**Full-size humanoid robot for motion research**

**Who needs it and why**
- University and company laboratories that write their own walking and handling software. They need a two-legged robot of human size that works at human benches and that they can repair themselves.

**What it must do**
- 31 driven axes in the body, plus two five-finger hands.
- Lift 3 kg in each hand with the arms straight out, and walk on level floors with that load.
- Reach at least 800 mm from shoulder to fingertip.
- See obstacles ahead and behind, and judge depth in front of its hands.
- Work for one hour on a charge, from a 48 V supply carried on board.

**Limits**
- Pass a doorway 800 mm wide and 2,000 mm high, walking forward with its arms down.
- No more than 80 kg without load.
- Indoors, dry, 10 to 35 °C.

**Safety and service**
- Emergency stop to ISO 13850. Raised arms must not drop when power is cut.
- Hangs from the laboratory's two-leg sling, whose hooks need round eyes of 20 mm.
- A failed joint is exchanged within a day, with hand tools.

**Numbers and cost**
- 50 robots a year.
- Parts and making: under €80,000 a robot.

**Who makes it**
- A robotics firm with its own machining, assembly and electronics test. Ordinary suppliers offer castings, forgings, sheet metal, mouldings, printed parts, circuit boards, coatings and catalogue drive parts.

The designer's answer:

**1. What the joints must carry**

I size at the limit: 80 kg of robot plus 6 kg of load, 844 N on one foot.

- Shoulder: 3 kg at 0.79 m gives 23 N m. The arm's own weight adds about 28, of which its five lower drives make 19, so 51 N m.
- Elbow: 3 kg at 0.49 m gives 14 N m, about 24 with the forearm.
- Knee: the shank leans at most 20° over a flat foot, which puts the knee 365 × sin 20° = 125 mm ahead of the ankle. With 81 kg above it, centred over the ankle, that is 99 N m.
- Hip roll: on one leg about 72 kg hang 110 mm inward of the axis, 78 N m.
- Ankle: weight on the toe edge, 198 mm ahead, asks for 167 N m.

**2. Where the 31 axes go**

Each leg gets six, each arm seven, the waist three and the neck two. Shoulder axes stand at 1,430 mm, hips at 795 and knees at 455, for a height of about 1,750 mm. The hip pitch axis lies 33 mm ahead of the leg's line, so that the thigh cover can swing under the pelvis.

**3. Screws for bending legs, gears for turning joints**

A rotary drive at the knee is the obvious choice. The largest one used here, 127 mm across and 118 long, gives 84 N m rated at 180°/s. That is less than the 99 needed.

A roller screw of 3 mm lead on a 1.25 N m motor pushes 2π × 1.25 × 0.9 / 0.003 = 2,356 N, and 5,655 N at peak. On a 47 mm lever that is 112 N m rated, 268 peak, at about 255°/s. Hip pitch and knee therefore get screws, carried between the thigh plates. Arms must twist through up to ±135°, which a push rod cannot do, so they get strain wave drives.

| Axis | Needed, N m | Rated / peak, N m |
|---|---|---|
| Shoulder pitch, roll | 51 | 52 / 82 |
| Upper-arm twist, elbow | 24 | 27 / 37 |
| Forearm twist, wrist | about 10 | 16 / 37 |
| Hand twist | about 1 | 16 / 37 |
| Hip roll | 78 | 84 / 234 |
| Hip yaw, waist yaw | mainly inertia | 45 / 126 |
| Hip pitch | set by the gait; 93 carries 72 kg 130 mm off the axis | 93 / 224 |
| Knee | 99 | 112 / 268 |
| Ankle pitch | 167, briefly | 59 / 170 |
| Ankle roll | 46 at the foot's edge | 40 / 115 |
| Waist pitch | 102 upright, 175 bowed | 206 / 226 |
| Waist roll | about 90, estimate | 140 / 154 |
| Neck yaw, pitch | 1.5 | 2 / 8 |

Screw levers change with angle. The knee's rating holds from 30° to 90°. Straight it gives 28 N m, where little is asked; fully bent it gives 43 rated and 103 peak. The hip's rating holds from −8° to 60° and falls to 36 at 110°.

**4. One cross joint, used three times**

Ankles and waist each need two axes in little height. A steel cross, 36 mm square, turns in flanged bushes. Two small screw actuators stand behind it, 34 mm to each side. Moved together they pitch, moved oppositely they roll, so both motors serve both axes. Two rotary drives at each ankle would put their weight at the swinging end of the leg.

The same yoke bolts to both feet and to the waist drive. Ankles use a 4 mm lead for speed, the waist 2 mm for force, with motors of 0.73 N m instead of 0.42. These are 11 mm longer but no wider, as only 12 mm part the two actuators. Housing, sleeve and cap differ for them; nose, cross and yoke are shared, which serves the cost aim.

**5. Nineteen rotary drives from four diameters**

Each drive is a self-contained unit: flange, crossed roller bearing, strain wave set, frameless motor and driver board. Two screws of its own hold the rear housing, so it comes off its link whole.

All 14 arm drives have a 0.5 N m brake. At the shoulder that holds 0.5 × 160 = 80 N m against 51. Two encoder rings, on rotor and output, give the joint angle at power-up.

Flanges are 7075 and housings 6061 aluminium, turned, then drilled and pocketed.

**6. A skeleton milled from plate**

At 50 robots a year, casting tools and their proving are spread over few pieces. Brackets, forks, shanks and feet are milled from 7075-T6 and anodised. Inside corners get radii for the cutter.

- Thigh: two 8 mm plates, joined by two flanged tubes against twisting. Shoulder screws form the pivots from outside and leave the middle free for the screws.
- Lever pins: 12 mm, hardened. At peak thrust, over 60 mm between cheeks and with an 18 mm eye: 5,655 / 4 × (60 − 9) / 170 mm³ = 424 MPa, about a fifth of the tensile strength of steel at 60 HRC.
- Torso: 6 mm side plates, with base, bulkhead and deck screwed between them; dowels locate base and deck. One milled box would waste more metal and close off the battery.

**7. A skin without moulds**

There are 39 different covers. At even €5,000 a mould, tooling would add €3,900 to each robot of the first year. I print them in PA12 powder, with walls mostly 2.2 mm, then fill and paint them. Posts and screw wells grow with the wall at little extra cost. Camera window and soles are cut from sheet.

**8. Power, eyes and hands**

- The 48 V, 18 Ah pack holds 864 Wh and sits behind the belly. One hour allows a mean draw of 864 W.
- Nine fused feeds run from board to board, each with its data pair.
- Arm cables are 6 mm thick, but the tube through a drive has a 4 mm bore. They cross the upper-arm and forearm twists in outside loops, which avoids larger hollow drives but can snag. A guard for the loops isn't in the model yet and has to be designed before release.
- A lidar hangs in the open head, and a depth camera looks through the chest.
- The hands are bought complete. Developing our own would spread that cost over only 100 a year.

**9. Stopping a robot that stands on two legs**

Brakes in the legs would lock it upright and let it topple. The stop therefore gives the controller 2 s to crouch until knees and arms rest on the floor, then opens the contactor, and the arm brakes close. Legs and waist have no brakes, so a sudden loss of supply lets the robot collapse. Early tests belong under the sling. A reserve supply must carry all drives and the controller through the same 2 s crouch when the pack fails, and be cut with it at a stop; its energy and place have to be worked out. Until it is proven, the robot stands and walks only under the sling.

**Making**
- Turned and milled: drive and actuator housings, flanges, shafts.
- Milled: links, frames, crosses.
- Printed and painted: covers.
- Bought: motors, reducers, roller screws, bearings, brakes, hands, servos, battery, computer, sensors.

**Assembly**
1. Build and test each drive and actuator.
2. Join pelvis spine, waist drive, back plate and hip roll drives.
3. Build each leg between its thigh plates and hang it on its hip.
4. Close the pelvis, then set the torso on the waist cross and fit its actuators.
5. Fit the torso covers, then arms, neck and head.
6. Hang the robot straight from its eyes and set the joint zeros.

**Service**
- Most covers come off with screws. Lids, shoulder caps, trim, cheeks and face dome are bonded, and a side panel comes off only after its arm.
- The battery is charged in place. Changing it means opening the torso.

**Check against the brief**

The model that follows still lacks the reserve supply of section 9, the guard for the cable loops of section 8 and the stop button's yellow background. These, the untested crouch and the missing costing hold up its release.
- 31 axes and two five-finger hands: met.
- 3 kg in each hand, arms out: not shown yet. The shoulder needs about 51 of its 52 N m rated, though its reducer bears a lasting mean of 64. Bowed 38° with the arms level, about 44 kg of trunk, arms and load lean some 0.17 m ahead and add 73 N m to the 102, so the waist needs about 175 N m. The ankles' 0.42 N m motors would give only 109 rated there, and 81 in roll against about 90. The waist's 0.73 N m motors give 109 × 0.73 / 0.42 = 189, which leaves only 8% for the estimated masses, and 140 in roll. Arms and trunk must be weighed first; if they prove heavier, the waist needs stronger motors. The load needs a handle: at 10 N a finger, a thumb-and-finger pinch holds about 1 kg, while four fingers round a handle give 40 N against 29.
- Walking with the load: to be tested. At peak the ankles give about 160 N m with the shank leaning 20° forward and about 119 at the end of push-off, so they hold the full 167 at the toe edge only near mid-travel. While the shank leans 20° over a flat foot, the controller keeps the weight within 160 / 844 = 0.190 m of the ankle, which may shorten the step. At the end of push-off the heel is up and the toe edge at most 198 × cos 45° − 90 × sin 45° = 76 mm ahead of the ankle, which asks for 64 N m.
- Reach: met, 911 mm.
- View ahead and behind, depth at the hands: to be tested. The cheeks block the lidar sideways until the head turns.
- 48 V: met. One hour: to be tested.
- Doorway: the size fits, 674 mm wide and about 1,750 high. That leaves 63 mm each side for the sway of the gait, to be tested.
- Mass: the budget is 65 kg, but adding up the parts gives about 74. Both are under 80; to be weighed.
- 10 to 35 °C: to be tested, above all the motors at 35.
- Emergency stop to ISO 13850: to be tested. The yellow background that it asks for behind the red button is still to be added to the back cover.
- Arms held without power: missed until the reserve supply is worked out. The arm joints hold by brake torque, but waist and hips have no brakes, so after a sudden loss of supply the trunk may bow and lower them. At a stop, knees and arms rest on the floor before power goes; whether 2 s are enough for that is to be tested.
- Sling: eye size met, 20 mm, on two DIN 580 M8 eyes of 140 kg each in a straight pull, about 100 at a slant of up to 45°. They sit in 46 mm wells, so the hooks' access is to be tested.
- Joint exchanged in a day: to be tested.
- €80,000: not costed; suppliers' prices and our machining hours must be added up before release. Shared drives and yokes, printed covers and bought hands serve it.

design.py (build123d, millimetres) builds the pieces and their assembly, and ends with product, the parts list, where each made piece names the folder of its shop programs. Its other words: bodies: what moves as one, the first standing still; joins: how the copies of a body hold; joints: a tree, each at 0 in the pose drawn; loops: pins that close a linkage; couples: gears, screws, belts and cables; cables: drawn only; order: each copy with the way it comes from, and how far; show: about six seconds of the product at work; yearly: how many are made in a year; spec: the ratings, loads, sizes and flows of such a product; drives: what moves each axis; tools: tool points with their payload; balances: it walks, flies, swims or balances. Part 1 of 5:

FILE: design.py
"""Full-size electric humanoid: 31 axes and two five-finger hands. It faces -y; its left is +x."""

import math
from bisect import bisect
from collections import defaultdict
from functools import cache
from itertools import accumulate
from types import SimpleNamespace as Sizes

from build123d import *


# ---- Skeleton
ANKLE_Z, KNEE_Z, HIP_Z = 90, 455, 795
LEG_X, LEG_Y = 118, -45
HIP_AHEAD = 33  # the hip pitch axis lies ahead of the leg's line, so that the thigh shell swings under the pelvis
HIP_YAW_Z = 860  # output face of the hip yaw drive
HIP_ROLL_X, HIP_ROLL_Y, HIP_ROLL_Z = 90, 22, 966  # output face of the hip roll drive
WAIST_Y, WAIST_YAW_Z, WAIST_Z = -20, 1040, 1090
ARM_X, SHOULDER_X, SHOULDER_Z = 280, 220, 1430
UPPER_TWIST_Z, ELBOW_Z, FORE_TWIST_Z, WRIST_Z, HAND_Z = 1270, 1128, 974, 910, 756
NECK_Y, NECK_YAW_Z, NECK_PITCH_Z = -35, 1512, 1572
HAND_TURN = -30  # both hands, from palm inward

# ---- Fasteners: ISO 273 clearance holes, ISO 4762 heads. Cap screws are of class 12.9; all threads in metal get thread locker.
CLEAR = {2.5: 2.9, 3: 3.4, 4: 4.5, 5: 5.5, 6: 6.6, 8: 9}
HEAD_D = {2.5: 4.5, 3: 5.5, 4: 7, 5: 8.5, 6: 10, 8: 13}
SINK = {2.5: 5, 3: 6, 4: 7.5, 5: 9, 6: 11, 8: 14}
PITCH = {2.5: 0.45, 3: 0.5, 4: 0.7, 5: 0.8, 6: 1, 8: 1.25, 10: 1.5, 12: 1.75}
LENGTHS = [5, 6, 8, 10, 12, 14, 16, 18, 20, 22, 25, 30, 35, 40, 45, 50, 55, 60, 65, 70, 80]
TAPPING_D, TAPPING_PILOT, TAPPING_CLEAR = 2.9, 2.3, 3.2
LEAD_IN, PLAY, BOND, PRESS = 0.5, 0.04, 0.05, 0.05  # chamfer; clearance of a pilot, bond line and interference, on diameter
FLOAT = 0.15  # end play of a rotor's rear bearing
DRAW = 0.15  # a front ring stands off its housing by this, so that its screws clamp the bearing's outer ring, which is made up to 0.1 under width
NIP = 0.03  # a clamp disc's hub is faced to suit the measured inner ring, so that its lip presses the ring by this before the hub lands

# ---- Boards and encoders of the 29 motors
BOARD_D, BOARD_T, BOARD_PCD, BOARD_GAP = 49, 1.6, 41, 4
BOARD_BORE, SCREW_WAY = 12, 18  # in a rotary drive, and in a screw actuator
RING_D, RING_T, RING_GAP = 28, 2.5, 1.6  # two-pole ring of a screw actuator, and its distance from the board
# A rotary drive's two rings have poles 1.28 wide, whose field dies away within 2 mm, so each sensor sees its own ring only
NONIUS_D, NONIUS_T, NONIUS_GAP, NONIUS_HUB, NONIUS_GRIP = 29, 1.5, 1.4, (11, 5), 0.07
BRAKE_D, BRAKE_T = 46, 9
TAIL_D, FLAT, SHAFT_BORE, TUBE_D, TUBE_BORE, TUBE_BUSH = 8, 0.5, 5.5, 5, 4, (6, 5)
LEADS_R, LEADS_AT, LEADS_D, NOTCH, KIDNEY_DEEP, KIDNEY_WALL = 21, 208, 5.5, (16, 8), 28, 1.5
SOCKET, SOCKET_X, SOCKET_WAY = (14, 5.2), 17, (8, 20)  # bus sockets XT30 (2+2): section, the line of their pins, and the window in an actuator's cap
BRAKE_PLUG, AUX_PLUG = (-13, 14), (-13, 15)  # under and on the driver board; the second feeds a hand or the inertial sensor

# ---- Frameless motors, to catalogue
MOTORS = {
    "50x8": Sizes(d=50, stack=8, long=16, gap=35, bore=26, rim=1.6, rated=0.25, peak=0.7, rpm=5000, grams=(83, 33)),
    "50x14": Sizes(d=50, stack=14, long=22, gap=35, bore=26, rim=1.6, rated=0.42, peak=1.2, rpm=3800, grams=(112, 49)),
    "50x25": Sizes(d=50, stack=25, long=33, gap=35, bore=26, rim=1.6, rated=0.73, peak=2.1, rpm=2600, grams=(165, 78)),
    "60x10": Sizes(d=60, stack=10, long=19, gap=43, bore=33, rim=1.8, rated=0.5, peak=1.4, rpm=4800, grams=(138, 54)),
    "70x10": Sizes(d=70, stack=10, long=20, gap=51, bore=40, rim=2, rated=0.75, peak=2.1, rpm=3500, grams=(192, 72)),
    "70x18": Sizes(d=70, stack=18, long=28, gap=51, bore=40, rim=2, rated=1.25, peak=3.5, rpm=4200, grams=(271, 113)),
    "85x13": Sizes(d=85, stack=13, long=24, gap=63, bore=51, rim=2.2, rated=1.4, peak=3.9, rpm=2400, grams=(332, 120)),
}
BALL_BEARINGS = {"688": (8, 16, 10.6), "6800": (10, 19, 12.9), "6801": (12, 21, 14.9), "6802": (15, 24, 17.9)}  # bore, outside, over the inner ring; all 5 wide


def rotary_sizes(size, **given):
    """A rotary drive's sizes, with its stations along z from the output face."""
    s = Sizes(**{"size": size, "key": size, **given})
    s.m = MOTORS[s.motor]
    s.race_z = s.flange_t + s.race[2]
    s.clamp_z = s.race_z - round(0.3 * s.race[2])  # the clamp disc's hub reaches down to here in the inner ring
    s.cup_z = s.race_z + 2
    s.spline_z = s.cup_z + s.cup
    s.hub_z = s.spline_z + s.spline_t + s.hub_h
    s.wall_z = math.ceil(s.hub_z + 0.8)
    s.stack_z = s.wall_z + 6 + (s.m.long - s.m.stack) / 2
    s.coil_z = s.wall_z + 6 + s.m.long
    s.floor_z = s.coil_z + 6
    s.board_z = s.floor_z + BRAKE_T * s.brake + BOARD_GAP
    s.ring_z = (s.board_z - NONIUS_GAP - NONIUS_T, s.board_z + BOARD_T + NONIUS_GAP)
    s.shaft_end, s.tube_end = (z + NONIUS_HUB[1] for z in s.ring_z)  # each ring is pushed on flush
    s.long = s.board_z + 7
    s.tie_long = min(n for n in LENGTHS if n >= s.wall_z + 5.5 - s.flange_t + 1.5 * s.tie)
    s.back_long = min(n for n in LENGTHS if n >= s.back + s.long - s.coil_z - 2.5 + 1.5 * s.back)
    s.spline_long = max(n for n in LENGTHS if n <= s.spline_t + 2 * s.spline_screw)
    s.boss_t = round(0.084 * s.teeth_d, 1)
    s.boss_long = min(n for n in LENGTHS if n >= s.boss_t + s.cup_z - s.clamp_z + 1.5 * s.boss_screw)
    return s


# ---- Rotary drives: strain wave cup sets and crossed roller bearings to catalogue
SIZE_17 = dict(d=72, body=72, tie=3, tie_pcd=66, back=3, back_pcd=64, room=52, spigot=55, flange_d=46, flange_t=8, out=4, out_pcd=38, grip=3, pilot=20, dowel=4,
               race=(30, 55, 10), rollers=42.1, shoulder=47, spline_d=60, spline_t=6.5, spline_pcd=54, spline_n=6, spline_screw=3, cup=8, teeth_d=43.18, boss=27.2, boss_bore=11, boss_pcd=19, boss_n=6, boss_screw=4,
               hub=18.8, hub_h=4.6, shaft=8, bearing="688", brake=True, ratio=100, series="short cup", gear=(16, 27, 37), peak=37, grams=(75, 20, 45, 71, 49))
ROTARY = {  # gear: the reducer's torque rated at 2000 rpm, its highest lasting mean and its peak
    17: rotary_sizes(17, **SIZE_17, motor="50x8", rated=16),
    "17L": rotary_sizes(17, **SIZE_17, key="17L", motor="50x14", rated=27),  # with the long motor, at the elbow and the upper-arm twist
    20: rotary_sizes(20, d=84, body=84, tie=4, tie_pcd=77, back=4, back_pcd=74, room=60, spigot=64, flange_d=56, flange_t=9, out=5, out_pcd=47, grip=4, pilot=25, dowel=4,
                     race=(40, 65, 10), rollers=52, shoulder=55, spline_d=70, spline_t=7.5, spline_pcd=62, spline_n=12, spline_screw=3, cup=21.3, teeth_d=50.8, boss=32, boss_bore=16, boss_pcd=24, boss_n=8, boss_screw=5,
                     hub=20.9, hub_h=4.7, shaft=9, bearing="6800", motor="60x10", brake=True, ratio=160, series="high-torque cup", gear=(52, 64, 120), rated=52, peak=82, grams=(130, 56, 84, 93, 67)),
    25: rotary_sizes(25, d=100, body=88, tie=4, tie_pcd=93, back=4, back_pcd=79, room=66, spigot=69, flange_d=68, flange_t=9, out=5, out_pcd=58, grip=4, pilot=30, dowel=5,
                     race=(50, 80, 13), rollers=64.3, shoulder=67, spline_d=85, spline_t=10, spline_pcd=75, spline_n=6, spline_screw=4, cup=21.8, teeth_d=63.5, boss=40, boss_bore=20, boss_pcd=30, boss_n=8, boss_screw=6,
                     hub=25.1, hub_h=5.2, shaft=11, bearing="6801", motor="70x10", brake=False, ratio=80, series="cup", gear=(63, 87, 137), rated=45, peak=126, grams=(210, 84, 126, 157, 113)),
    32: rotary_sizes(32, d=127, body=106, tie=5, tie_pcd=118, back=5, back_pcd=96, room=80, spigot=84, flange_d=90, flange_t=11, out=6, out_pcd=80, grip=6, pilot=40, dowel=6,
                     race=(70, 100, 13), rollers=84.2, shoulder=90, spline_d=110, spline_t=14, spline_pcd=100, spline_n=6, spline_screw=5, cup=23.8, teeth_d=81.28, boss=52, boss_bore=26, boss_pcd=40, boss_n=8, boss_screw=8,
                     hub=31.4, hub_h=6.2, shaft=14, bearing="6802", motor="85x13", brake=False, ratio=80, series="cup", gear=(118, 167, 304), rated=84, peak=234, grams=(445, 178, 267, 200, 150)),
}


def linear_sizes(size, **given):
    """A screw actuator's sizes, with its stations along z from the nose."""
    s = Sizes(**{"size": size, "key": size, **given})
    s.m = MOTORS[s.motor]
    s.stack_z = s.race_z + s.race[2] + 3 + (s.m.long - s.m.stack) / 2
    s.coil_z = s.race_z + s.race[2] + 3 + s.m.long
    s.board_z = s.coil_z + 5
    s.cap_z = s.board_z + BOARD_T + BOARD_GAP
    s.rated, s.peak = (round(2 * math.pi * torque * 0.9 / s.lead * 1000) for torque in (s.m.rated, s.limit))
    s.speed = s.m.rpm * s.lead / 60
    return s


# ---- Screw actuators: 10 at the ankles, the same with a fine lead and a longer motor at the waist, 16 at hips and knees
SIZE_10 = dict(d=56, mouth_z=28, race_z=40, race=(25, 42, 13), balls=33.5, thread=48, nut=(30, 34), nut_thread=(18, 1, 12), tail=14, stud=8, eye=36, grams=(105, 120, 38, 27))
LINEAR = {  # limit: the motor's torque at its driver's current limit
    10: linear_sizes(10, **SIZE_10, motor="50x14", lead=4, limit=1.2, screw_long=185),
    "10 fine": linear_sizes(10, **SIZE_10, key="10 fine", motor="50x25", lead=2, limit=0.8, screw_long=200),
    16: linear_sizes(16, d=77, mouth_z=0, race_z=10, race=(40, 62, 16), balls=51, thread=66, nut=(48, 6), nut_thread=(32, 1.5, 28), tail=20, motor="70x18", stud=12, eye=40, grams=(250, 170, 85, 65), lead=3, limit=3, screw_long=156),
}
STRUT_TAIL_Z, STRUT_PIN_Z, STRUT_LONG = 140, 160, 307  # small actuator: end of its cap, its upper ball, and ball to ball at rest
STRUT_X, BALL_W, JOURNAL_D, JOURNAL_NUT, SHAFT_COLLAR = 34, 22, 10, (8, 13, 9.2), (17, 3)
TRUNNION_Z, TRUNNION_W, GUIDE_PLAY, WIPER_T = 18, 20, 0.2, 3

# ---- Legs; y and z from the joint's axis
FORK_IN, FORK_OUT, FORK_HUB, FORK_LUG, FORK_TOP = 30, 46, 21, 14, 12
LEVER_PIN, LEVER_SEAT = (12, 90), 11.97  # ISO 8734 m6, and the reamer for its press fit
PIVOT_PIN, PITCH_PIN, PIN_FREE = (12, 15, 8, 9), (10, 14, 8, 7), 10.2  # shoulder screws; what a bush leaves of the shoulder stands in a seat H7
PLATE_X, PLATE_T = 47, 8
HIP_LEVER, HIP_LEVER_AT, HIP_TRUNNION = 48, 78, (64, -95)
HIP_CHEEK = [(36, 13, 8.2), (-21, 26, 20), (-21, -20, 20), (59, -25, 13)]  # its throat takes the rim of the thigh shell
KNEE_LEVER, KNEE_LEVER_AT, KNEE_TRUNNION = 55, 24, (-35, 113)
THIGH_TIES = [(-29, -64), (10, -271)]  # y from the leg's line
TIE_D, TIE_BORE, TIE_FLANGE, TIE_PILOT, TIE_PCD = 29, 23, (42, 8), (27, 3), 35  # flanged tubes that keep the thigh from twisting
THIGH_LUGS, THIGH_BACK_Z = [(24, -145), (24, -195)], (-113, -131)
KNEE_FLOOR, KNEE_SCREWS, KNEE_CAP_SCREWS = (-38, -26), (-46, -25), [(-20, -42), (20, -42)]
SHANK_W, SHANK_TOP = 24, KNEE_Z - 35
SHANK_FRONT, SHANK_BACK = -57, -29
SHANK = [(SHANK_FRONT, SHANK_TOP, 0), (6, SHANK_TOP, 0), (6, 384, 12), (SHANK_BACK, 360, 30), (SHANK_BACK, 232, 120), (11, 128, 40), (11, ANKLE_Z - 11, 11), (-11, ANKLE_Z - 11, 11), (-11, 112, 40), (SHANK_FRONT, 222, 160)]
SHIN_SCREWS_Z = (332, 262)
CROSS, CROSS_T, CROSS_GAP, CROSS_LUG, CROTCH = 36, 20, 19, 8, 34  # ankle and waist cross
YOKE_DROP, YOKE_T, YOKE_W, HEEL = 50, 8, 20, (50, 8)
ANKLE_ANCHOR_Y = -7
FOOT = [(-38, 70, 30), (-54, -110, 150), (-46, -198, 42), (46, -198, 42), (54, -110, 150), (38, 70, 30)]
SOLE_T, FOOT_T = 5, 5

# ---- Arms
CHEEK_T, BARREL_R, STIRRUP_DROP, UPPER_FOOT_T = 7, 43, 66, 12
PAD_SCREWS = [(-39.5, 9), (-39.5, -9)]
UPPER_COVER_SCREWS = [(-14, 1203), (14, 1203)]
ADAPTER_D, ADAPTER_H = 54, 16
PALM = [(-146, -13, 13, -41, 41, 4), (-125, -19, 20, -45, 45, 3.6), (-80, -24, 24, -47, 46, 3.2), (-45, -26, 25, -47, 43, 3), (-28, -26, 26, -38, 35, 2.5), (-16, -26, 26, -28, 28, 2)]
FINGERS, FINGER_W, KNUCKLE_Z, PHALANX, FINGERTIP = [(-30, -2), (-10, -5), (10, -2), (30, 5)], 17, -150, 36, 46  # y and z of each knuckle from the mean
FINGER_R, TONGUE_W, LINK_W, LINK_R, LINK_AT = 8.5, 11, 2.4, 5.5, 40  # the link that curls each fingertip
THUMB_ROOT, THUMB_LEAN, THUMB_OUT = (-13, -43, -74), 32, 17

# ---- Torso and pelvis frames
SIDE_T, FRAME_T, BASE_Z, DECK_Z, BULKHEAD_Y = 6, 8, WAIST_Z + CROTCH, 1462, -10
FRAME_SIDE = [(-92, BASE_Z, 4), (-2, BASE_Z, 4), (54, 1205, 30), (62, DECK_Z + 16, 12), (-66, DECK_Z + 16, 12), (-105, 1420, 20), (-105, 1260, 60)]
BATTERY, COMPUTER, CONTROLLER = (190, 80, 182), (110, 62, 110), (22, 62, 80)
POWER_BOARD, POWER_HOLES, POWER_AT = (76, 110), (66, 100), (57, 1395)
LEG_FEEDS = ("hip", "thigh", "knee")
POWER_PLUGS = {**{f"{side} {feed}": (u, -45 + 12 * row) for side, u in (("left", 20), ("right", -20)) for row, feed in enumerate((*LEG_FEEDS, "arm"))},
               "waist": (0, -45), "chopper": (0, -28), "controller": (0, 12), "computer": (-28, 20), "neck": (26, 36),
               "plus": (8, 45), "minus": (-8, 45), "24 V": (-17, 33), "fans": (-17, 13), "stop": (0, 2), "coil": (-17, 4)}  # this row lies behind, inside the bulkhead's window
SPINE_W, BACK_T = 44, 10
SERVO, SERVO_AXIS, HORN = (34, 59, 39), 13, (26, 3)
NECK_D, NECK_FOOT_Z = 82, 1527

# ---- Skin. A row is: station, from and to across, from and to in depth, fullness (2 an ellipse, 6 nearly square)
WALL, SEAM = 2.2, 0.4
TORSO = [(1170, -156, 156, -130, 90, 4.5), (1200, -165, 165, -136, 95, 4.8), (1270, -184, 184, -145, 105, 5.4), (1340, -197, 197, -149, 112, 6), (1395, -200, 200, -149, 113, 6),
         (1436, -198, 198, -141, 107, 5.6), (1468, -192, 192, -114, 92, 5), (1492, -176, 176, -78, 64, 4), (1505, -140, 140, -52, 38, 3), (1510, -100, 100, -36, 20, 2.5)]
BELLY = [(1076, -118, 118, -86, 68, 3.2), (1102, -138, 138, -104, 77, 3.7), (1124, -146, 146, -116, 81, 4.2), (1190, -155, 155, -125, 86, 4.5), (1260, -170, 170, -133, 92, 5), (1320, -178, 178, -135, 96, 5)]
BELLY_HEM = [(-140, 1082), (-84, 1082), (-20, 1096), (100, 1122)]
TORSO_SEAM_Y, TORSO_HEM_Z = -12, 1188
ARCH = [(0, 1302), (62, 1302), (140, TORSO_HEM_Z), (220, TORSO_HEM_Z)]  # half of the chest's lower edge, seen from the front
ARCH_BAND = 19
BELLY_PLATE, PLATE_PROUD = [(0, 1262), (46, 1262, 40), (122, 1164, 24), (106, 1123, 24)], 1.5  # half of the raised field under the band
CAMERA_Z, CAMERA_SLOT = 1385, (88, 24)
SPEAKER_Z, SPEAKER_SLOT = 1106, (78, 10)
PANEL_X, PANEL_SEAM_X, PANEL_LOW_Z = 168, 159, 1234  # side panel: its floor and its seams
PANEL_SCOOP = [(PANEL_X, -92, 68, 1268, 1478, 4), (186, -112, 84, 1256, 1486, 4), (206, -134, 102, 1243, 1495, 4)]
COLLAR_OUT, COLLAR_IN, COLLAR_STEP = (-122, 122, -142, 62, 2.5), (-112, 112, -132, 54, 2.5), (-95, 95, -125, 44, 2.4)
NECK = [(1440, -100, 100, -128, 50, 2.4), (1478, -99, 99, -112, 48, 2.4), (1504, -85, 85, -85, 35, 2.3), (1517, -59, 59, -79, 19, 2.1), (1526, -46, 46, -78, 10, 2)]
HEAD = [(1520, -14, 14, -106, -80, 2), (1531, -34, 34, -120, -52, 2.2), (1552, -49, 49, -133, -28, 2.3), (1580, -60, 60, -143, -10, 2.4), (1616, -70, 70, -150, 4, 2.4), (1657, -76, 76, -150, 18, 2.4),
        (1692, -77, 77, -142, 28, 2.4), (1720, -68, 68, -126, 20, 2.4), (1740, -44, 44, -102, -8, 2.2), (1750, -10, 10, -68, -46, 2)]
FACE = [(-165, -52, 52, 1566, 1690, 4), (-120, -54, 54, 1566, 1693, 4), (-66, -63, 63, 1570, 1704, 4), (40, -74, 74, 1580, 1708, 4)]  # the opening through the head
HEAD_BACK = [(-110, 1510), (-62, 1562), (-50, 1610), (-30, 1660), (-12, 1700), (40, 1716), (60, 1716), (60, 1510)]  # what is open behind, seen from the side
CHEEK = [(-140, 1505), (-120, 1528), (-104, 1548), (-114, 1600), (-117, 1660), (-100, 1703), (-60, 1722), (50, 1722), (50, 1505)]
FACE_DOME = [(1560, -50, 50, -122, 13, 2.4), (1590, -50, 50, -112, 13, 2.4), (1610, -43, 43, -92, 7, 2.3), (1622, -26, 26, -68, -8, 2), (1626, -8, 8, -46, -30, 2)]
LIDAR_Y, LIDAR_Z = -66, 1704
PELVIS = [(-119, -138, 138, 880, 1006, 4), (-113, -146, 146, 873, 1016, 4), (-98, -157, 157, 867, 1029, 4), (-60, -172, 172, 866, 1041, 4.5), (0, -174, 174, 884, 1043, 4.8), (80, -165, 165, 893, 1038, 4.8),
          (128, -154, 154, 900, 1031, 5), (150, -150, 150, 903, 1029, 5), (156, -143, 143, 909, 1023, 5)]
PELVIS_SEAM_Y = -54
PELVIS_PLATE = [(-124, -122, 122, 892, 982, 4.5), (-122, -133, 133, 884, 996, 4.5), (-119, -137, 137, 881, 1005, 4)]
PELVIS_TAB = [(831, -48, 48, -96, -84, 4), (838, -55, 55, -104, -84, 5), (858, -57, 57, -116, -88, 5), (879, -57, 57, -122, -98, 5)]
THIGH = [(440, -68, 68, -110, 25, 3.2), (470, -71, 71, -119, 31, 3.1), (542, -74, 75, -131, 38, 2.9), (640, -75, 78, -133, 42, 2.8), (740, -73, 76, -129, 40, 2.8), (800, -72, 74, -124, 34, 2.8),
         (840, -71, 71, -112, 24, 2.8), (870, -64, 64, -96, 8, 2.8)]
THIGH_HEM_Z, THIGH_SEAM_Y = 446, -35
THIGH_SCOOP = [(-90, 750), (-30, 752), (18, 768), (48, 797), (64, 864)]  # top edge of the shell, seen from the front, inner side first
RIM_EDGE = [(-90, 778), (-30, 780), (16, 791), (40, 803), (51, 826), (53, 864)]
KNEE_ARCH = [(0, 542), (27, 542), (57, 440)]
KNEE_CAP = [(449, -51, 51, -114, -30, 3.4), (475, -45, 45, -121, -40, 3), (505, -36, 36, -125, -56, 2.8), (535, -22, 22, -121, -80, 2.4)]
KNEE_CAP_EDGE = [(-78, 440), (-93, 490), (-97, 540)]
SHIN = [(142, -20, 20, -84, -40, 3), (175, -21, 21, -99, -50, 3), (240, -26, 26, -115, -54, 2.8), (330, -35, 35, -120, -50, 2.6), (400, -50, 50, -117, -38, 3), (448, -53, 53, -113, -30, 3.4)]
SHIN_EDGE = [(-52, 120), (-72, 190), (-86, 300), (-86, 380), (-76, 452)]
SHOE = [(-250, -24, 24, -14, 34, 3), (-240, -40, 40, -24, 44, 3), (-205, -52, 52, -34, 54, 3), (-160, -55, 55, -44, 66, 3), (-120, -54, 54, -52, 78, 3), (-88, -52, 52, -66, 90, 3),
        (-30, -46, 46, -50, 66, 3), (10, -39, 39, -40, 54, 3), (26, -26, 26, -30, 42, 3)]
UPPER_ARM = [(1150, -47, 52, -45, 43, 3.4), (1180, -46, 51, -45, 42, 3.2), (1220, -41, 44, -41, 39, 2.7), (1256, -36, 37, -37, 36, 2.1)]
SHOULDER_CAP = [(-96, -22, 14, -12, 12, 2.2), (-93, -41, 33, -29, 29, 2.5), (-87, -50, 45, -40, 40, 2.7), (-77, -53, 52, -45, 45, 2.7), (-52, -54, 55, -46, 46, 2.7)]
ELBOW_PAD = [(-46, -17, 17, -41, -14, 3), (-39, -28, 28, -47, -12, 3.6), (-20, -32, 32, -54, -8, 4), (15, -32, 32, -55, -8, 4), (39, -30, 30, -47, -12, 3.6), (46, -21, 21, -40, -14, 3)]
WRIST_PAD = [(-44, -17, 17, -40, -14, 3), (-36, -28, 28, -44, -12, 3.6), (-18, -34, 34, -48, -8, 4), (4, -34, 34, -49, -8, 4), (28, -32, 32, -40, -12, 3.6), (36, -24, 24, -33, -14, 3)]


# ======== Helpers for sculpted shapes

UPRIGHT = Plane((0, 0, 0), (0, 0, 1), (0, 1, 0))  # rows of z, x, y
LENGTHWISE = Plane((0, 0, 0), (0, 1, 0), (0, 0, 1))  # rows of y, -x, z
CROSSWISE = Plane.XY  # rows of x, y, z
FRONT = Plane((0, 0, 0), (1, 0, 0), (0, -1, 0))  # sketches in x and z
SIDE = Plane.YZ  # sketches in y and z
LOW, HIGH = (Align.CENTER, Align.CENTER, Align.MIN), (Align.CENTER, Align.CENTER, Align.MAX)
CUT, KEEP = Mode.SUBTRACT, Mode.INTERSECT


def oval(x, y0, y1, z0, z1, n):
    """A superellipse across X at x, as two splines."""
    y, z, edges = (y0 + y1) / 2, (z0 + z1) / 2, []
    for high in (z1 - z, z0 - z):
        turns = [k * math.pi / 400 for k in range(401)]
        fine = [Vector(x, y + (y1 - y) * math.copysign(abs(math.cos(t)) ** (2 / n), math.cos(t)), z + high * (abs(math.sin(t)) ** (2 / n) if 0 < k < 400 else 0)) for k, t in enumerate(turns)]
        run = [0, *accumulate((b - a).length for a, b in zip(fine, fine[1:]))]
        spots = [(bisect(run, s := run[-1] * k / 16) - 1, s) for k in range(1, 16)]
        points = [fine[0], *(fine[i] + (fine[i + 1] - fine[i]) * ((s - run[i]) / (run[i + 1] - run[i])) for i, s in spots), fine[-1]]
        ways = [Vector(0, 0, way * high).normalized() * (run[-1] / 16) for way in (1, -1)]
        edges.append(Edge.make_spline(points, ways, parameters=list(range(17)), scale=False))
    return Wire(edges)


def even(rows, count=14):
    """Rows at even steps, on curves that pass through the given ones and never overshoot them."""
    steps = [math.hypot(b[0] - a[0], max(abs(v - u) for u, v in zip(a[1:5], b[1:5]))) for a, b in zip(rows, rows[1:])]
    rates = [[(v - u) / h for u, v in zip(a, b)] for a, b, h in zip(rows, rows[1:], steps)]
    slopes = [rates[0], *([2 * p * q / (p + q) if p * q > 0 else 0 for p, q in zip(a, b)] for a, b in zip(rates, rates[1:])), rates[-1]]
    out, count = [], min(count + 6, 2 * len(rows) + 1)
    for i in range(count):
        s, k = i * sum(steps) / (count - 1), 0
        while k < len(steps) - 1 and s > steps[k]:
            s, k = s - steps[k], k + 1
        t, h = s / steps[k], steps[k]
        out.append([(1 + 2 * t) * (1 - t) ** 2 * a + t * (1 - t) ** 2 * h * p + t * t * (3 - 2 * t) * b + t * t * (t - 1) * h * q for a, b, p, q in zip(rows[k], rows[k + 1], slopes[k], slopes[k + 1])])
    return out


def inset(rows, wall):
    """The rows of the face that lies one wall further in."""
    out = []
    for k, row in enumerate(rows):
        a, b = rows[max(k - 1, 0)], rows[min(k + 1, len(rows) - 1)]
        leans = [math.atan2((b[i] - a[i]) * (1 if i % 2 else -1), b[0] - a[0]) for i in range(1, 5)]
        lean = sum(leans) / 4
        sides = [row[i] + wall * (1 if i % 2 else -1) * max((1 - math.sin(lean) * math.sin(t)) / math.cos(t), 0.2) for i, t in enumerate(leans, 1)]
        out.append([row[0] - wall * math.sin(lean), *sides, row[5]])
    return out


def form(rows, at=UPRIGHT, wall=0, shut=(False, False)):
    """A smooth solid through rows. With wall: the room inside it, which runs out of each end that isn't shut."""
    rows = even(rows)
    first, last = rows[0][0] + (wall if shut[0] else -9), rows[-1][0] - (wall if shut[1] else -9)
    if wall:
        rows = inset(rows, wall)
        for end, way, station in ((0, -1, first + 8), (-1, 1, last - 8)):
            if not shut[end] and way * (station - rows[end][0]) > 0:
                rows[end][0] = station
    solid = Solid.make_loft([at * oval(*row) for row in rows])
    return (solid & at.location * slab(x=(first, last))).solid() if wall and any(shut) else solid


def outline(points, radius=0):
    """A face through points; a third number rounds that corner, radius the others."""
    edges, corners = [], []
    for a, b, c in zip([points[-1], *points], points, [*points[1:], points[0]]):
        r, at = b[2] if len(b) > 2 else radius, Vector(b[0], b[1])
        back, on = (Vector(a[0], a[1]) - at).normalized(), (Vector(c[0], c[1]) - at).normalized()
        half = math.radians(back.get_angle(on)) / 2
        if r and half < 1.56:
            corners.append((at + back * (r / math.tan(half)), at + (back + on).normalized() * (r / math.sin(half) - r), at + on * (r / math.tan(half))))
        else:
            corners.append((at,))
    for corner, following in zip(corners, [*corners[1:], corners[0]]):
        if len(corner) == 3:
            edges.append(Edge.make_three_point_arc(*corner))
        if (following[0] - corner[-1]).length > 1e-5:
            edges.append(Edge.make_line(corner[-1], following[0]))
    face = Face(Wire(edges))
    return face if face.normal_at().Z > 0 else -face


def curve(points, closing):
    """A face bounded by a spline through points and straight lines through closing."""
    back = [points[-1], *closing, points[0]]
    face = Face(Wire([Edge.make_spline([Vector(*p) for p in points]), *(Edge.make_line(a, b) for a, b in zip(back, back[1:]))]))
    return face if face.normal_at().Z > 0 else -face


def both(half):
    """Half an outline, from the middle outward, and its mirror image."""
    return [(-p[0], *p[1:]) for p in half[::-1] if p[0]] + [p for p in half if p[0]]


def pull(face, plane, a, b, mode=Mode.ADD):
    """Extrudes a sketch on plane from a to b along the world axis that is square to it."""
    way = Vector(*(abs(v) for v in plane.z_dir))
    extrude(Pos(way * a) * (plane * face), amount=b - a, dir=way, mode=mode)


def slab(x=(-2000, 2000), y=(-2000, 2000), z=(-2000, 2000)):
    return Solid.make_box(x[1] - x[0], y[1] - y[0], z[1] - z[0], Plane((x[0], y[0], z[0])))


def rod(at, way, d, length):
    return Solid.make_cylinder(d / 2, length, Plane(at, z_dir=way))


def disc(d, x=0, y=0):
    return Pos(x, y) * Face(Wire.make_circle(d / 2))


def pill(w, h, x=0, y=0, r=None):
    """A rectangle with round corners; without r, a slot."""
    return outline([(x - w / 2, y - h / 2), (x + w / 2, y - h / 2), (x + w / 2, y + h / 2), (x - w / 2, y + h / 2)], min(w, h) / 2 if r is None else r)


def other_hand(piece):
    """The mirror image of a piece, for the right side."""
    with BuildPart() as part:
        add(piece)
        mirror(about=Plane.YZ, mode=Mode.REPLACE)
    return part.part


# ======== Helpers for machined pieces


def circle_of(pcd, count=6, start=0):
    return [(pcd / 2 * math.cos(a), pcd / 2 * math.sin(a)) for a in (math.radians(start + 360 * k / count) for k in range(count))]


def chamfered(corners):
    """A profile of (r, z); a third number breaks that corner."""
    points = []
    for a, b, c in zip([corners[-1], *corners], corners, [*corners[1:], corners[0]]):
        at = Vector(b[0], b[1])
        near = [at + (Vector(n[0], n[1]) - at).normalized() * b[2] for n in (a, c)] if len(b) > 2 else [at]
        points += [(round(p.X, 4), round(p.Y, 4)) for p in near]
    return [p for p, q in zip(points, [points[-1], *points]) if p != q]


def spin(corners, mode=Mode.ADD):
    """Revolves a profile about z."""
    revolve(FRONT * outline(chamfered(corners)), Axis.Z, mode=mode)


def holes(spots, d, a, b, plane=Plane.XY, mode=CUT):
    """Round holes at spots of plane, from a to b along its normal."""
    with Locations(plane):
        with Locations(*[(x, y, (a + b) / 2) for x, y in spots]):
            Cylinder(d / 2, abs(b - a), mode=mode)


def sunk_holes(spots, size, grip, t, plane=Plane.XY):
    """Counterbored holes through t, from the face that lies on plane."""
    holes(spots, CLEAR[size], -1, t + 1, plane)
    if grip < t:
        holes(spots, SINK[size], grip, t + 1, plane)


def seat(d, t, plane=Plane.XY, x=0, y=0):
    """A bore through t, with a lead-in at the face that lies on plane."""
    holes([(x, y)], d, -1, t + 1, plane)
    with Locations(plane):
        with Locations((x, y)):
            Cone(d / 2 + 0.35, d / 2, 0.35, align=LOW, mode=CUT)


def pin_seats(pin, half, deep, z=0):
    """On both faces at x = half: the seat H7 of a shoulder screw, with a lead-in, and its thread down to deep."""
    d, length, thread, _ = pin
    for way in (1, -1):
        face = Plane((way * half, 0, z), (0, 1, 0), (-way, 0, 0))
        holes([(0, 0)], d, 0, length + 0.2 - PIN_FREE, face)
        holes([(0, 0)], thread, 0, deep, face)
        with Locations(face):
            Cone(d / 2 + 0.35, d / 2, 0.35, align=LOW, mode=CUT)


def output_face(s, t, plane=Plane.XY, sunk=True):
    """What a link needs on a drive's flange: pilot bore H7, six screws, one dowel."""
    seat(s.pilot, t, plane)
    sunk_holes(circle_of(s.out_pcd, 6, 30), s.out, s.grip if sunk else t, t, plane)
    holes([(s.out_pcd / 2, 0)], s.dowel + 0.1, -1, t + 1 if t < 10 else 6, plane)


def rear_face(s, t, plane=Plane.XY):
    """What a link needs on a drive's back: pilot bore H7 and six screws."""
    seat(s.spigot, t, plane)
    sunk_holes(circle_of(s.back_pcd, 6, 30), s.back, s.back, t, plane)


def scalloped_rear_face(s, t, plane=Plane.XY):
    """The same in a tall foot beside a cheek, where the screws' heads lie in scallops."""
    seat(s.spigot, t, plane)
    holes(circle_of(s.back_pcd, 6, 30), CLEAR[s.back], -1, t + 1, plane)
    holes(circle_of(s.back_pcd - 15, 6, 30), 21, s.back, t, plane)


def wrap(*circles):
    """The outline round circles (x, y, r), given anticlockwise."""
    touch = []
    for (x0, y0, r0), (x1, y1, r1) in zip(circles, [*circles[1:], circles[0]]):
        touch.append(math.atan2(y1 - y0, x1 - x0) - math.acos((r0 - r1) / math.hypot(x1 - x0, y1 - y0)))
    edges, on = [], lambda c, a: Vector(c[0] + c[2] * math.cos(a), c[1] + c[2] * math.sin(a))
    for circle, following, a, b in zip(circles, [*circles[1:], circles[0]], [touch[-1], *touch], touch):
        if circle[2]:
            edges.append(Edge.make_three_point_arc(on(circle, a), on(circle, a + (b - a) % math.tau / 2), on(circle, b)))
        edges.append(Edge.make_line(on(circle, b), on(following, b)))
    return Face(Wire(edges))


def necked(r, reach, low, high, fillet):
    """A disc that is joined to the line x = reach, between y = low and high, by two tangents and two fillets."""
    sides = []
    for y, way in ((low, -1), (high, 1)):
        x = reach - fillet
        a = math.atan2(y, x) + way * math.acos((r + fillet) / math.hypot(x, y))
        sides.append([(r * math.cos(a), r * math.sin(a)), (x - fillet * math.cos(a), y - fillet * math.sin(a)), (x, y), (reach, y)])
    return disc(2 * r) + outline([*sides[0], *sides[1][::-1]]) - [disc(2 * fillet, reach - fillet, y) for y in (low, high)]


def turned(corners):
    with BuildPart() as part:
        spin(corners)
    return part.part


def ring(bore, d, a, b, edge=0):
    """The profile of a plain ring."""
    broken = (edge,) if edge else ()
    return [(bore / 2, a), (d / 2, a, *broken), (d / 2, b, *broken), (bore / 2, b)]


# ======== Standard parts


@cache
def cap_screw(d, length):  # ISO 4762
    with BuildPart() as screw:
        spin([(0, -length), (d / 2, -length, 0.12 * d), (d / 2, 0), (HEAD_D[d] / 2, 0), (HEAD_D[d] / 2, d, 0.08 * d), (0, d)])
        pull(outline(circle_of(0.94 * d, 6)), Plane.XY, 0.45 * d, d, CUT)
    return screw.part


@cache
def button_screw(d, length):  # ISO 7380
    with BuildPart() as screw:
        spin([(0, -length), (d / 2, -length, 0.12 * d), (d / 2, 0), (0.95 * d, 0), (0.95 * d, 0.1 * d), (0.75 * d, 0.37 * d), (0.4 * d, 0.55 * d), (0, 0.55 * d)])
        pull(outline(circle_of(0.72 * d, 6)), Plane.XY, 0.2 * d, d, CUT)
    return screw.part


@cache
def tapping_screw(length, d=TAPPING_D):
    with BuildPart() as screw:
        spin([(0, -length), (d / 2, -length, 0.35 * d), (d / 2, 0), (0.96 * d, 0), (0.96 * d, 0.7 * d, 0.25 * d), (0, 0.7 * d)])
        pull(outline(circle_of(0.8 * d, 4)), Plane.XY, 0.3 * d, d, CUT)
    return screw.part


@cache
def lock_nut(d, flats, high):  # ISO 7040
    with BuildPart() as nut:
        pull(outline(circle_of(flats / math.cos(math.pi / 6))), Plane.XY, 0, 0.85 * d)
        spin([(0, 0.85 * d), (0.47 * flats, 0.85 * d), (0.4 * flats, high), (0, high)])
        holes([(0, 0)], d, 0, high)
    return nut.part


@cache
def make_lifting_eye():  # DIN 580 M8, with a long shank
    with BuildPart() as eye:
        spin([(0, -20), (4, -20, 0.8), (4, 0), (10, 0), (10, 6, 2), (0, 6)])
        with Locations((0, 0, 18.5)):
            Torus(14, 4, rotation=(90, 0, 0))
    return eye.part


@cache
def dowel(d, length):  # ISO 2338
    return turned([(0, 0), (d / 2, 0, 0.1 * d), (d / 2, length, 0.1 * d), (0, length)])


@cache
def shoulder_screw(d, length, thread, tip):  # ISO 7379; the shoulder is 0.2 over its nominal length
    head, high, end = d + 6, d - 3, -length - 0.2
    with BuildPart() as screw:
        spin([(0, end - tip), (thread / 2, end - tip, 0.8), (thread / 2, end), (d / 2 - 0.015, end), (d / 2 - 0.015, 0), (head / 2, 0), (head / 2, high, 0.7), (0, high)])
        pull(outline(circle_of(0.58 * d, 6)), Plane.XY, 0.4 * high, high, CUT)
    return screw.part


@cache
def flanged_bush(bore, flange):  # 9 long, its flange 1 -0.2 thick, above z = 0
    return turned([(bore / 2 + 0.015, -8), (bore / 2 + 1, -8, 0.3), (bore / 2 + 1, 0), (flange / 2, 0), (flange / 2, 0.95), (bore / 2 + 0.015, 0.95)])


@cache
def sleeve(bore, d, length):
    return turned(ring(bore, d, 0, length))


@cache
def bearing_ring(bore, d, wide, track, inner):
    """One ring of a rolling bearing; the rolling elements are drawn as a ridge on the inner ring."""
    r, h, mid = track / 2, (d - bore) / 10, wide / 2
    if inner:
        return turned([(bore / 2, 0, 0.3), (r - 0.1, 0), (r - 0.1, mid - h), (r + h - 0.1, mid), (r - 0.1, mid + h), (r - 0.1, wide), (bore / 2, wide, 0.3)])
    return turned([(r, 0), (d / 2, 0, 0.3), (d / 2, wide, 0.3), (r, wide), (r, mid + h), (r + h, mid), (r, mid - h)])


def ball_bearing(name, inner):
    bore, d, track = BALL_BEARINGS[name]
    return bearing_ring(bore, d, 5, track + 0.2, inner)


@cache
def lip_seal(bore, d):
    return turned([(d / 2, 0, 0.3), (d / 2, 3, 0.3), (d / 2 - 1, 3), (d / 2 - 1, 1), (bore / 2 + 1, 1), (bore / 2 + 0.6, 2.4), (bore / 2, 2.4), (bore / 2, 1.6), (bore / 2 + 0.5, 0)])


@cache
def stator(name):
    m = MOTORS[name]
    tall, outer, inner = (m.long - m.stack) / 2, m.d / 2 - m.rim, m.gap / 2 + 1.3
    with BuildPart() as part:
        spin([(m.gap / 2, 0), (inner, 0), (inner, -tall, 1), (outer, -tall, 1), (outer, 0), (m.d / 2, 0, 0.2), (m.d / 2, m.stack, 0.2), (outer, m.stack), (outer, m.stack + tall, 1), (inner, m.stack + tall, 1), (inner, m.stack), (m.gap / 2, m.stack)])
    return part.part


@cache
def rotor(name):
    m = MOTORS[name]
    return turned([(m.bore / 2, -2, 0.3), (m.gap / 2 - 0.6, -2), (m.gap / 2 - 0.6, m.stack + 2), (m.bore / 2, m.stack + 2, 0.3)])


@cache
def circular_spline(size):  # the fine teeth are drawn as smooth faces
    s = ROTARY[size]
    with BuildPart() as spline:
        spin(ring(1.002 * s.teeth_d, s.spline_d - 0.02, 0, s.spline_t, 0.5))
        holes(circle_of(s.spline_pcd, 12), s.spline_screw + 0.5, 0, s.spline_t)
    return spline.part


@cache
def flexspline(size):
    s = ROTARY[size]
    r, t, boss, top = 0.4965 * s.teeth_d, 0.012 * s.teeth_d, s.boss / 2, s.cup + s.spline_t
    with BuildPart() as cup:
        spin([(s.boss_bore / 2, 0), (boss, 0), (boss, t), (r - t / 2, t, 3 * t), (r - t / 2, s.cup - t), (r, s.cup), (r, top), (r - 1.5 * t, top), (r - 1.5 * t, 2 * t, 2.5 * t), (boss, 2 * t), (boss, s.boss_t), (s.boss_bore / 2, s.boss_t)])
        holes(circle_of(s.boss_pcd, s.boss_n), CLEAR[s.boss_screw], 0, s.boss_t)
    return cup.part


@cache
def wave_generator(size):
    s = ROTARY[size]
    r, top = 0.475 * s.teeth_d, s.spline_t + s.hub_h
    with BuildPart() as plug:
        spin([(s.shaft / 2, 0), (r, 0), (r, s.spline_t - 0.3), (0.92 * r, s.spline_t - 0.3), (0.92 * r, s.spline_t - 2), (0.8 * r, s.spline_t - 2), (0.8 * r, s.spline_t - 0.3), (s.hub / 2, s.spline_t - 0.3), (s.hub / 2, top), (s.shaft / 2, top, 0.2)])
        add(slab((s.shaft / 2 - FLAT + 0.02, s.shaft / 2 + 1), (-3, 3), (0, top - 0.5)))  # its bore has a flat
    return plug.part


@cache
def make_brake_body():  # coil, springs, armature and back plate
    r = BRAKE_D / 2
    with BuildPart() as brake:
        spin([(7, 0), (r, 0), (r, BRAKE_T), (12, BRAKE_T), (12, BRAKE_T - 1), (17, BRAKE_T - 1), (17, BRAKE_T - 3), (7, BRAKE_T - 3)])
        holes(circle_of(BOARD_PCD, 2, 90), CLEAR[2.5], 0, BRAKE_T)
        holes(circle_of(2 * LEADS_R + 2, 1, LEADS_AT), LEADS_D + 3, 0, BRAKE_T)
    return brake.part


@cache
def make_brake_disc():
    with BuildPart() as hub:
        spin([(TAIL_D / 2, 1), (6.5, 1), (6.5, BRAKE_T - 2.9), (16.5, BRAKE_T - 2.9), (16.5, BRAKE_T - 1.1), (TAIL_D / 2, BRAKE_T - 1.1)])
        add(slab((TAIL_D / 2 - FLAT + 0.05, 5), (-3, 3), (1, BRAKE_T - 1.1)))  # its bore has a flat
    return hub.part


@cache
def magnet_ring(bore):
    return turned(ring(bore + BOND, RING_D, 0, RING_T))


@cache
def nonius_ring(shaft):  # its hub pushes on and pulls off
    (hub, long), bore = NONIUS_HUB, shaft - NONIUS_GRIP
    return turned([(bore / 2, 0, 0.3), (NONIUS_D / 2, 0), (NONIUS_D / 2, NONIUS_T), (hub / 2, NONIUS_T), (hub / 2, long), (bore / 2, long)])


@cache
def slot_grommet(*lanes):  # it straddles the outer wall at a drive's notch; its origin on the edge of the rear face
    (w, h), lip, large, small = NOTCH, 1.2, ROTARY[32].body, ROTARY[17].body
    outer, inner = (lambda more: disc(large + 2 * more, -large / 2)), (lambda less: disc(small - 2 * (KIDNEY_WALL + less), -small / 2))
    with BuildPart() as grommet:
        for band, over in ((outer(lip) - inner(lip), 0), (outer(lip) - outer(0), lip), (inner(0) - inner(lip), lip)):
            pull(band & pill(20, w + 2 * over, r=0), Plane.XY, -h - over, 0)
        if lanes:
            holes([(y, -h / 2) for y in lanes], 6, -9, 9, SIDE)
    return grommet.part


@cache
def roller_nut(size):
    s = LINEAR[size]
    (d, long), (thread, _, tip) = s.nut, s.nut_thread
    with BuildPart() as nut:
        spin([(size / 2 + 0.03, -long), (d / 2, -long, 0.5), (d / 2, 0), (thread / 2, 0), (thread / 2, tip, 0.7), (size / 2 + 0.03, tip)])
    return nut.part


@cache
def roller_screw(key):  # z = 0 at the shoulder behind its stud; thread and rollers are left out
    s = LINEAR[key]
    return turned([(0, -14), (s.stud / 2, -14, 0.8), (s.stud / 2, 0), (s.size / 2, 0), (s.size / 2, s.screw_long, 0.8), (0, s.screw_long)])


# Two pegs in the eye run in a groove round the ball, so it swings both ways but bears the motor's torque; pegs and groove are left out
ROD_END = Sizes(ball=22, head=28, wide=7, neck=12, thread=8, shank=12)


@cache
def rod_end_ball():  # its bore runs along x
    with BuildPart() as ball:
        Sphere(ROD_END.ball / 2, rotation=(0, 90, 0))
        add(slab(x=(-BALL_W / 2, BALL_W / 2)), mode=KEEP)
        holes([(0, 0)], ROD_END.neck, -BALL_W / 2, BALL_W / 2, SIDE, Mode.ADD)
        holes([(0, 0)], JOURNAL_D, -BALL_W, BALL_W, SIDE)
    return ball.part


@cache
def rod_end(reach, male=False):  # its shank points up
    e = ROD_END
    d = e.thread if male else e.shank
    with BuildPart() as eye:
        holes([(0, 0)], e.head, -e.wide / 2, e.wide / 2, SIDE, Mode.ADD)
        spin([(0, e.ball / 2), (e.wide / 2 - 0.2, e.ball / 2), (e.wide / 2 - 0.2, e.head / 2), (d / 2, e.head / 2 + 4), (d / 2, reach, 0.6), (0, reach)])
        Sphere(e.ball / 2 + 0.03, rotation=(0, 90, 0), mode=CUT)
        if not male:
            holes([(0, 0)], e.thread, reach - 16, reach)
    return eye.part


@cache
def rod_eye():  # a plain bushed eye: it only swings about its pin, and so keeps the screw from turning
    s = LINEAR[16]
    with BuildPart() as eye:
        holes([(0, 0)], 28, -9, 9, SIDE, Mode.ADD)
        spin([(0, 10), (7, 10), (7, 15), (9, 20), (9, s.eye, 0.6), (0, s.eye)])
        holes([(0, 0)], LEVER_PIN[0] + 0.04, -9, 9, SIDE)
        holes([(0, 0)], s.stud, s.eye - 16, s.eye)
    return eye.part


# ======== Rotary drives: made pieces, the output face on z = 0


def kidney(inner, outer, screw, floor):
    """Curved pockets between the tie screws, for lightness."""
    r, wide = (inner + outer) / 2, outer - inner
    return Sizes(r=r, wide=wide, half=30 - math.degrees((wide / 2 + screw / 2 + 2) / r), floor=floor, turns=range(0, 360, 60))


def gear_kidney(s):
    return kidney(max(s.race[1] + 2, s.spline_pcd + s.spline_screw + 2.6) / 2, s.d / 2 - KIDNEY_WALL, s.tie, min(s.spline_z - 2, s.flange_t + KIDNEY_DEEP))


def rear_kidney(s):
    return kidney(max(s.spigot, s.m.d) / 2 + 1.2, s.body / 2 - KIDNEY_WALL, s.tie + 1, s.coil_z + 4)


def motor_kidneys(s):
    """Four like the rear housing's, and two shorter ones that leave metal for its screws."""
    full = {**vars(rear_kidney(s)), "floor": s.wall_z + 4}
    return [Sizes(**{**full, "turns": (0, 120, 180, 300)}), Sizes(**{**full, "half": full["half"] - 6, "turns": (54, 234)})]


def closing_screws(s):
    """Two screws at the ends of two pockets hold the rear housing, so that the drive is a unit without its link."""
    pocket = rear_kidney(s)
    return circle_of(2 * pocket.r, 2, 60 + pocket.half)


def kidneys(pocket, mouth):
    with BuildSketch(Plane.XY.offset(pocket.floor), mode=Mode.PRIVATE) as pockets:
        for turn in pocket.turns:
            SlotArc(Edge.make_circle(pocket.r, start_angle=turn - pocket.half, end_angle=turn + pocket.half), pocket.wide)
    extrude(pockets.sketch, amount=mouth - pocket.floor, dir=(0, 0, 1), mode=CUT)


def flange_profile(s):
    return [(TUBE_BORE / 2, -3), (s.pilot / 2 - PLAY / 2, -3, LEAD_IN), (s.pilot / 2 - PLAY / 2, 0), (s.flange_d / 2, 0, LEAD_IN), (s.flange_d / 2, s.flange_t - 0.4), (s.rollers / 2 - 1, s.flange_t - 0.4), (s.rollers / 2 - 1, s.flange_t),
            (s.race[0] / 2, s.flange_t), (s.race[0] / 2, s.clamp_z, LEAD_IN), (s.boss_bore / 2 - PLAY / 2, s.clamp_z), (s.boss_bore / 2 - PLAY / 2, s.cup_z + 2.5, LEAD_IN), ((TUBE_D + BOND) / 2, s.cup_z + 2.5, LEAD_IN),
            ((TUBE_D + BOND) / 2, s.flange_t), (TUBE_BORE / 2, s.flange_t - 0.2)]


@cache
def make_flange(size):
    s = ROTARY[size]
    with BuildPart() as part:
        spin(flange_profile(s))
        holes(circle_of(s.out_pcd, 6, 30), s.out, 0, s.flange_t)
        holes([(s.out_pcd / 2, 0)], s.dowel, 0, s.flange_t)
        holes(circle_of(s.boss_pcd, s.boss_n), s.boss_screw, s.cup_z + s.boss_t - s.boss_long - 3 * PITCH[s.boss_screw], s.clamp_z)
    return part.part


def front_ring_profile(s):
    z, seal = s.flange_t, s.flange_d / 2 + 3
    return [(seal, z - 4, 0.3), (s.d / 2, z - 4, LEAD_IN), (s.d / 2, z + 1.5 - DRAW, 0.3), (s.race[1] / 2 + PLAY / 2, z + 1.5 - DRAW, 0.3), (s.race[1] / 2 + PLAY / 2, z), (seal - 2.5, z), (seal - 2.5, z - 1), (seal, z - 1)]


@cache
def make_front_ring(size):
    s = ROTARY[size]
    with BuildPart() as part:
        spin(front_ring_profile(s))
        holes(circle_of(s.tie_pcd, 6, 30), CLEAR[s.tie], 0, s.race_z)
    return part.part


def clamp_disc_profile(s):
    hub, lip = (s.race[0] - PLAY) / 2, round(s.rollers) / 2 - 1
    return [(s.boss_bore / 2, s.clamp_z + NIP), (hub, s.clamp_z + NIP, LEAD_IN), (hub, s.race_z), (lip, s.race_z), (lip, s.cup_z, 0.3), (s.boss_bore / 2, s.cup_z)]


@cache
def make_clamp_disc(size):  # its hub fills the inner ring, so that the lip has no free span
    s = ROTARY[size]
    with BuildPart() as part:
        spin(clamp_disc_profile(s))
        holes(circle_of(s.boss_pcd, s.boss_n), CLEAR[s.boss_screw], s.clamp_z, s.cup_z)
    return part.part


def gear_housing_profile(s):
    a, b = s.flange_t + 1.5, s.wall_z + 1.5
    return [(s.race[1] / 2, a, LEAD_IN), (s.d / 2, a, 0.3), (s.d / 2, b, 0.3), (s.spline_d / 2, b, 0.3), (s.spline_d / 2, s.spline_z), (s.shoulder / 2, s.spline_z), (s.shoulder / 2, s.race_z), (s.race[1] / 2, s.race_z)]


@cache
def make_gear_housing(size):
    s = ROTARY[size]
    with BuildPart() as part:
        spin(gear_housing_profile(s))
        holes(circle_of(s.tie_pcd, 6, 30), CLEAR[s.tie], 0, s.long)
        holes(circle_of(s.spline_pcd, s.spline_n), s.spline_screw, s.spline_z + s.spline_t - s.spline_long - 3 * PITCH[s.spline_screw], s.spline_z)
        kidneys(gear_kidney(s), 0)
    return part.part


def motor_housing_profile(s):
    z, end, (_, d, track) = s.wall_z, s.coil_z + 2.5, BALL_BEARINGS[s.bearing]
    step = [(s.d / 2, s.flange_t - 4 + s.tie_long + 0.5, LEAD_IN), (s.body / 2, s.flange_t - 4 + s.tie_long + 0.5)] if s.body < s.d else []
    return [(track / 2 + 1, z), (s.spline_d / 2 - PLAY / 2, z, 0.3), (s.spline_d / 2 - PLAY / 2, z + 1.5), (s.d / 2, z + 1.5, 0.3), *step, (s.body / 2, end, 0.3), ((s.m.d + BOND) / 2, end, 0.3), ((s.m.d + BOND) / 2, s.stack_z),
            (s.m.d / 2 - 0.7, s.stack_z), (s.m.d / 2 - 0.7, z + 5), (d / 2, z + 5, 0.3), (d / 2, z + 1), (track / 2 + 1, z + 1)]


@cache
def make_motor_housing(size):
    s = ROTARY[size]
    with BuildPart() as part:
        spin(motor_housing_profile(s))
        holes(circle_of(s.tie_pcd, 6, 30), s.tie, s.wall_z + 1.5, s.flange_t - 4 + s.tie_long + 3 * PITCH[s.tie])
        holes(circle_of(s.back_pcd, 6, 30), s.back, s.long + s.back - s.back_long - 3 * PITCH[s.back], s.coil_z + 2.5)
        holes(closing_screws(s), 2.5, s.coil_z - 4, s.coil_z + 2.5)
        for pocket in motor_kidneys(s):
            kidneys(pocket, s.long)
    return part.part

def rear_housing_profile(s):
    z, (_, d, track) = s.coil_z, BALL_BEARINGS["688"]
    return [(d / 2, z + 1, 0.3), (s.m.d / 2, z + 1, 0.3), (s.m.d / 2, z + 2.5), (s.body / 2, z + 2.5, 0.3), (s.body / 2, s.long, 0.3), (s.spigot / 2 - PLAY / 2, s.long), (s.spigot / 2 - PLAY / 2, s.long + 1.5, 0.3), (s.room / 2, s.long + 1.5),
            (s.room / 2, s.floor_z), (track / 2 + 1, s.floor_z), (track / 2 + 1, z + 5 + FLOAT), (d / 2, z + 5 + FLOAT)]


@cache
def make_rear_housing(size):
    s = ROTARY[size]
    with BuildPart() as part:
        spin(rear_housing_profile(s))
        holes(circle_of(s.back_pcd, 6, 30), CLEAR[s.back], s.coil_z, s.long)
        holes(circle_of(BOARD_PCD, 2, 90), 2.5, s.coil_z, s.floor_z)
        holes(circle_of(2 * LEADS_R, 1, LEADS_AT), LEADS_D, s.coil_z, s.floor_z)
        holes(closing_screws(s), CLEAR[2.5], s.coil_z, s.floor_z)
        kidneys(rear_kidney(s), s.long + 2)
        add(slab(y=(-NOTCH[0] / 2, NOTCH[0] / 2), z=(s.long - NOTCH[1], s.long + 2)), mode=CUT)  # the bus comes in and goes on
    return part.part


def rotor_shaft_profile(s):
    bore, _, track = BALL_BEARINGS[s.bearing]
    z, hub, end = s.wall_z, (s.m.bore - BOND) / 2, s.shaft_end
    front = [(s.shaft / 2 - 0.015, s.spline_z, 0.3), (s.shaft / 2 - 0.015, s.hub_z), (bore / 2, s.hub_z, 0.2)] if bore > s.shaft else [(bore / 2, s.spline_z, 0.3)]
    return [(SHAFT_BORE / 2, s.spline_z), *front, (bore / 2, z + 6), (track / 2, z + 6), (track / 2, z + 6.5), (hub + 1.5, z + 6.5), (hub + 1.5, s.stack_z - 2), (hub, s.stack_z - 2), (hub, s.stack_z + s.m.stack + 2, LEAD_IN),
            (5.2, s.stack_z + s.m.stack + 2), (5.2, s.coil_z), (TAIL_D / 2, s.coil_z), (TAIL_D / 2, end, 0.3),
            (TUBE_BUSH[0] / 2, end), (TUBE_BUSH[0] / 2, end - TUBE_BUSH[1]), (SHAFT_BORE / 2, end - TUBE_BUSH[1] - 0.1)]


@cache
def make_rotor_shaft(size):
    s = ROTARY[size]
    with BuildPart() as part:
        spin(rotor_shaft_profile(s))
        add(slab((s.shaft / 2 - FLAT, 9), (-9, 9), (s.spline_z, s.hub_z - 0.5)), mode=CUT)  # flat for the wave generator
        if s.brake:
            add(slab((TAIL_D / 2 - FLAT, 9), (-9, 9), (s.floor_z + 0.5, s.long)), mode=CUT)  # flat for the brake disc
    return part.part


@cache
def make_encoder_tube(size):
    s = ROTARY[size]
    return turned(ring(TUBE_BORE, TUBE_D, s.flange_t, s.tube_end))


def round_board(bore):
    with BuildPart() as board:
        Cylinder(BOARD_D / 2, BOARD_T, align=LOW)
        holes([(0, 0)], bore, 0, BOARD_T)
        holes(circle_of(BOARD_PCD, 2, 90), 2.7, 0, BOARD_T)
    return board.part


@cache
def make_driver_board():
    return round_board(BOARD_BORE)


@cache
def make_actuator_board():
    return round_board(SCREW_WAY)


# ======== Screw actuators: made pieces, the nose on z = 0

RADIAL = [Plane((0, 0, 0), (0, 0, 1), (math.cos(a), math.sin(a), 0)) for a in map(math.radians, (45, 135, 225, 315))]


def actuator_housing_profile(s):
    a, end, race = s.mouth_z, s.cap_z + 7, s.race_z + s.race[2]
    collar = [(FORK_OUT + 2, a + TRUNNION_Z - TRUNNION_W / 2), (FORK_OUT + 2, a + TRUNNION_Z + TRUNNION_W / 2)] if s.size == 16 else []
    collar = [(s.d / 2, collar[0][1]), *collar, (s.d / 2, collar[1][1])] if collar else []
    return [(s.thread / 2, a), (s.d / 2, a, LEAD_IN), *collar, (s.d / 2, end, 0.3), ((s.m.d + BOND) / 2, end, 0.3), ((s.m.d + BOND) / 2, s.stack_z), (s.m.d / 2 - 0.7, s.stack_z), (s.m.d / 2 - 0.7, race + 2),
            (s.race[1] / 2 - 2.5, race + 2), (s.race[1] / 2 - 2.5, race), (s.race[1] / 2, race), (s.race[1] / 2, s.race_z + 2.5, 0.3), (s.thread / 2 + 0.2, s.race_z + 2.5), (s.thread / 2 + 0.2, s.race_z - 0.5), (s.thread / 2, s.race_z - 0.5)]


@cache
def make_actuator_housing(size):
    s = LINEAR[size]
    with BuildPart() as part:
        spin(actuator_housing_profile(s))
        for plane in RADIAL:
            holes([(s.cap_z + 3.5, 0)], 3.1, s.m.d / 2 - 1, s.d, plane)
        if size == 16:  # the collar is milled down to two trunnion pads
            add(slab(z=(0, 30)) - Solid.extrude(pill(2 * FORK_OUT, s.d + 1, r=0), (0, 0, 30)), mode=CUT)
            pin_seats(PIVOT_PIN, FORK_OUT, 26, TRUNNION_Z)
    return part.part


def actuator_nose_profile(s):
    bush, room = s.size / 2 + 3, s.nut[0] / 2 + 2
    outer = [(s.d / 2 - 6, 0, 3), (s.d / 2 - 5, 8), (s.d / 2, 14), (s.d / 2, s.mouth_z - 0.2, 0.3), (s.thread / 2 - 0.8, s.mouth_z - 0.2), (s.thread / 2 - 0.8, s.mouth_z + 2.2), (s.thread / 2, s.mouth_z + 2.2)] if s.mouth_z else [(s.thread / 2, 0, 0.6)]
    return [(bush, 0, 0.3), *outer, (s.thread / 2, s.race_z, 0.6), (room, s.race_z), (room, 3), (bush, 3)]


@cache
def make_actuator_nose(size):
    s = LINEAR[size]
    with BuildPart() as part:
        spin(actuator_nose_profile(s))
        holes(circle_of(s.nut[0] - 4, 2), 3.1, 0, 2)  # for a pin spanner
    return part.part


def guide_bush_profile(s):
    bore, seat_r, rim = (s.size + GUIDE_PLAY) / 2, s.size / 2 + 3, s.size / 2 + 4.5
    return [(seat_r, -5), (rim, -5, LEAD_IN), (rim, 0), (seat_r + PRESS / 2, 0), (seat_r + PRESS / 2, 3, 0.3), (bore, 3), (bore, WIPER_T - 5), (seat_r, WIPER_T - 5)]


@cache
def make_guide_bush(size):  # it carries the wiper; the screw is only pushed and pulled, and runs clear in it
    return turned(guide_bush_profile(LINEAR[size]))


def actuator_sleeve_profile(s):
    race, hub, (thread, _, tip), end = s.race_z + s.race[2], (s.m.bore - BOND) / 2, s.nut_thread, s.board_z - RING_GAP
    return [(thread / 2, s.race_z + 0.2), (s.race[0] / 2, s.race_z + 0.2, 0.3), (s.race[0] / 2, race), (s.race[0] / 2 + 2.5, race), (s.race[0] / 2 + 2.5, s.stack_z - 2), (hub, s.stack_z - 2), (hub, s.stack_z + s.m.stack + 2, LEAD_IN),
            (s.tail / 2, s.stack_z + s.m.stack + 2), (s.tail / 2, end, 0.3), (s.size / 2 + 0.75, end), (s.size / 2 + 0.75, s.race_z + tip + 4), (thread / 2, s.race_z + tip + 4)]


@cache
def make_actuator_sleeve(size):
    return turned(actuator_sleeve_profile(LINEAR[size]))
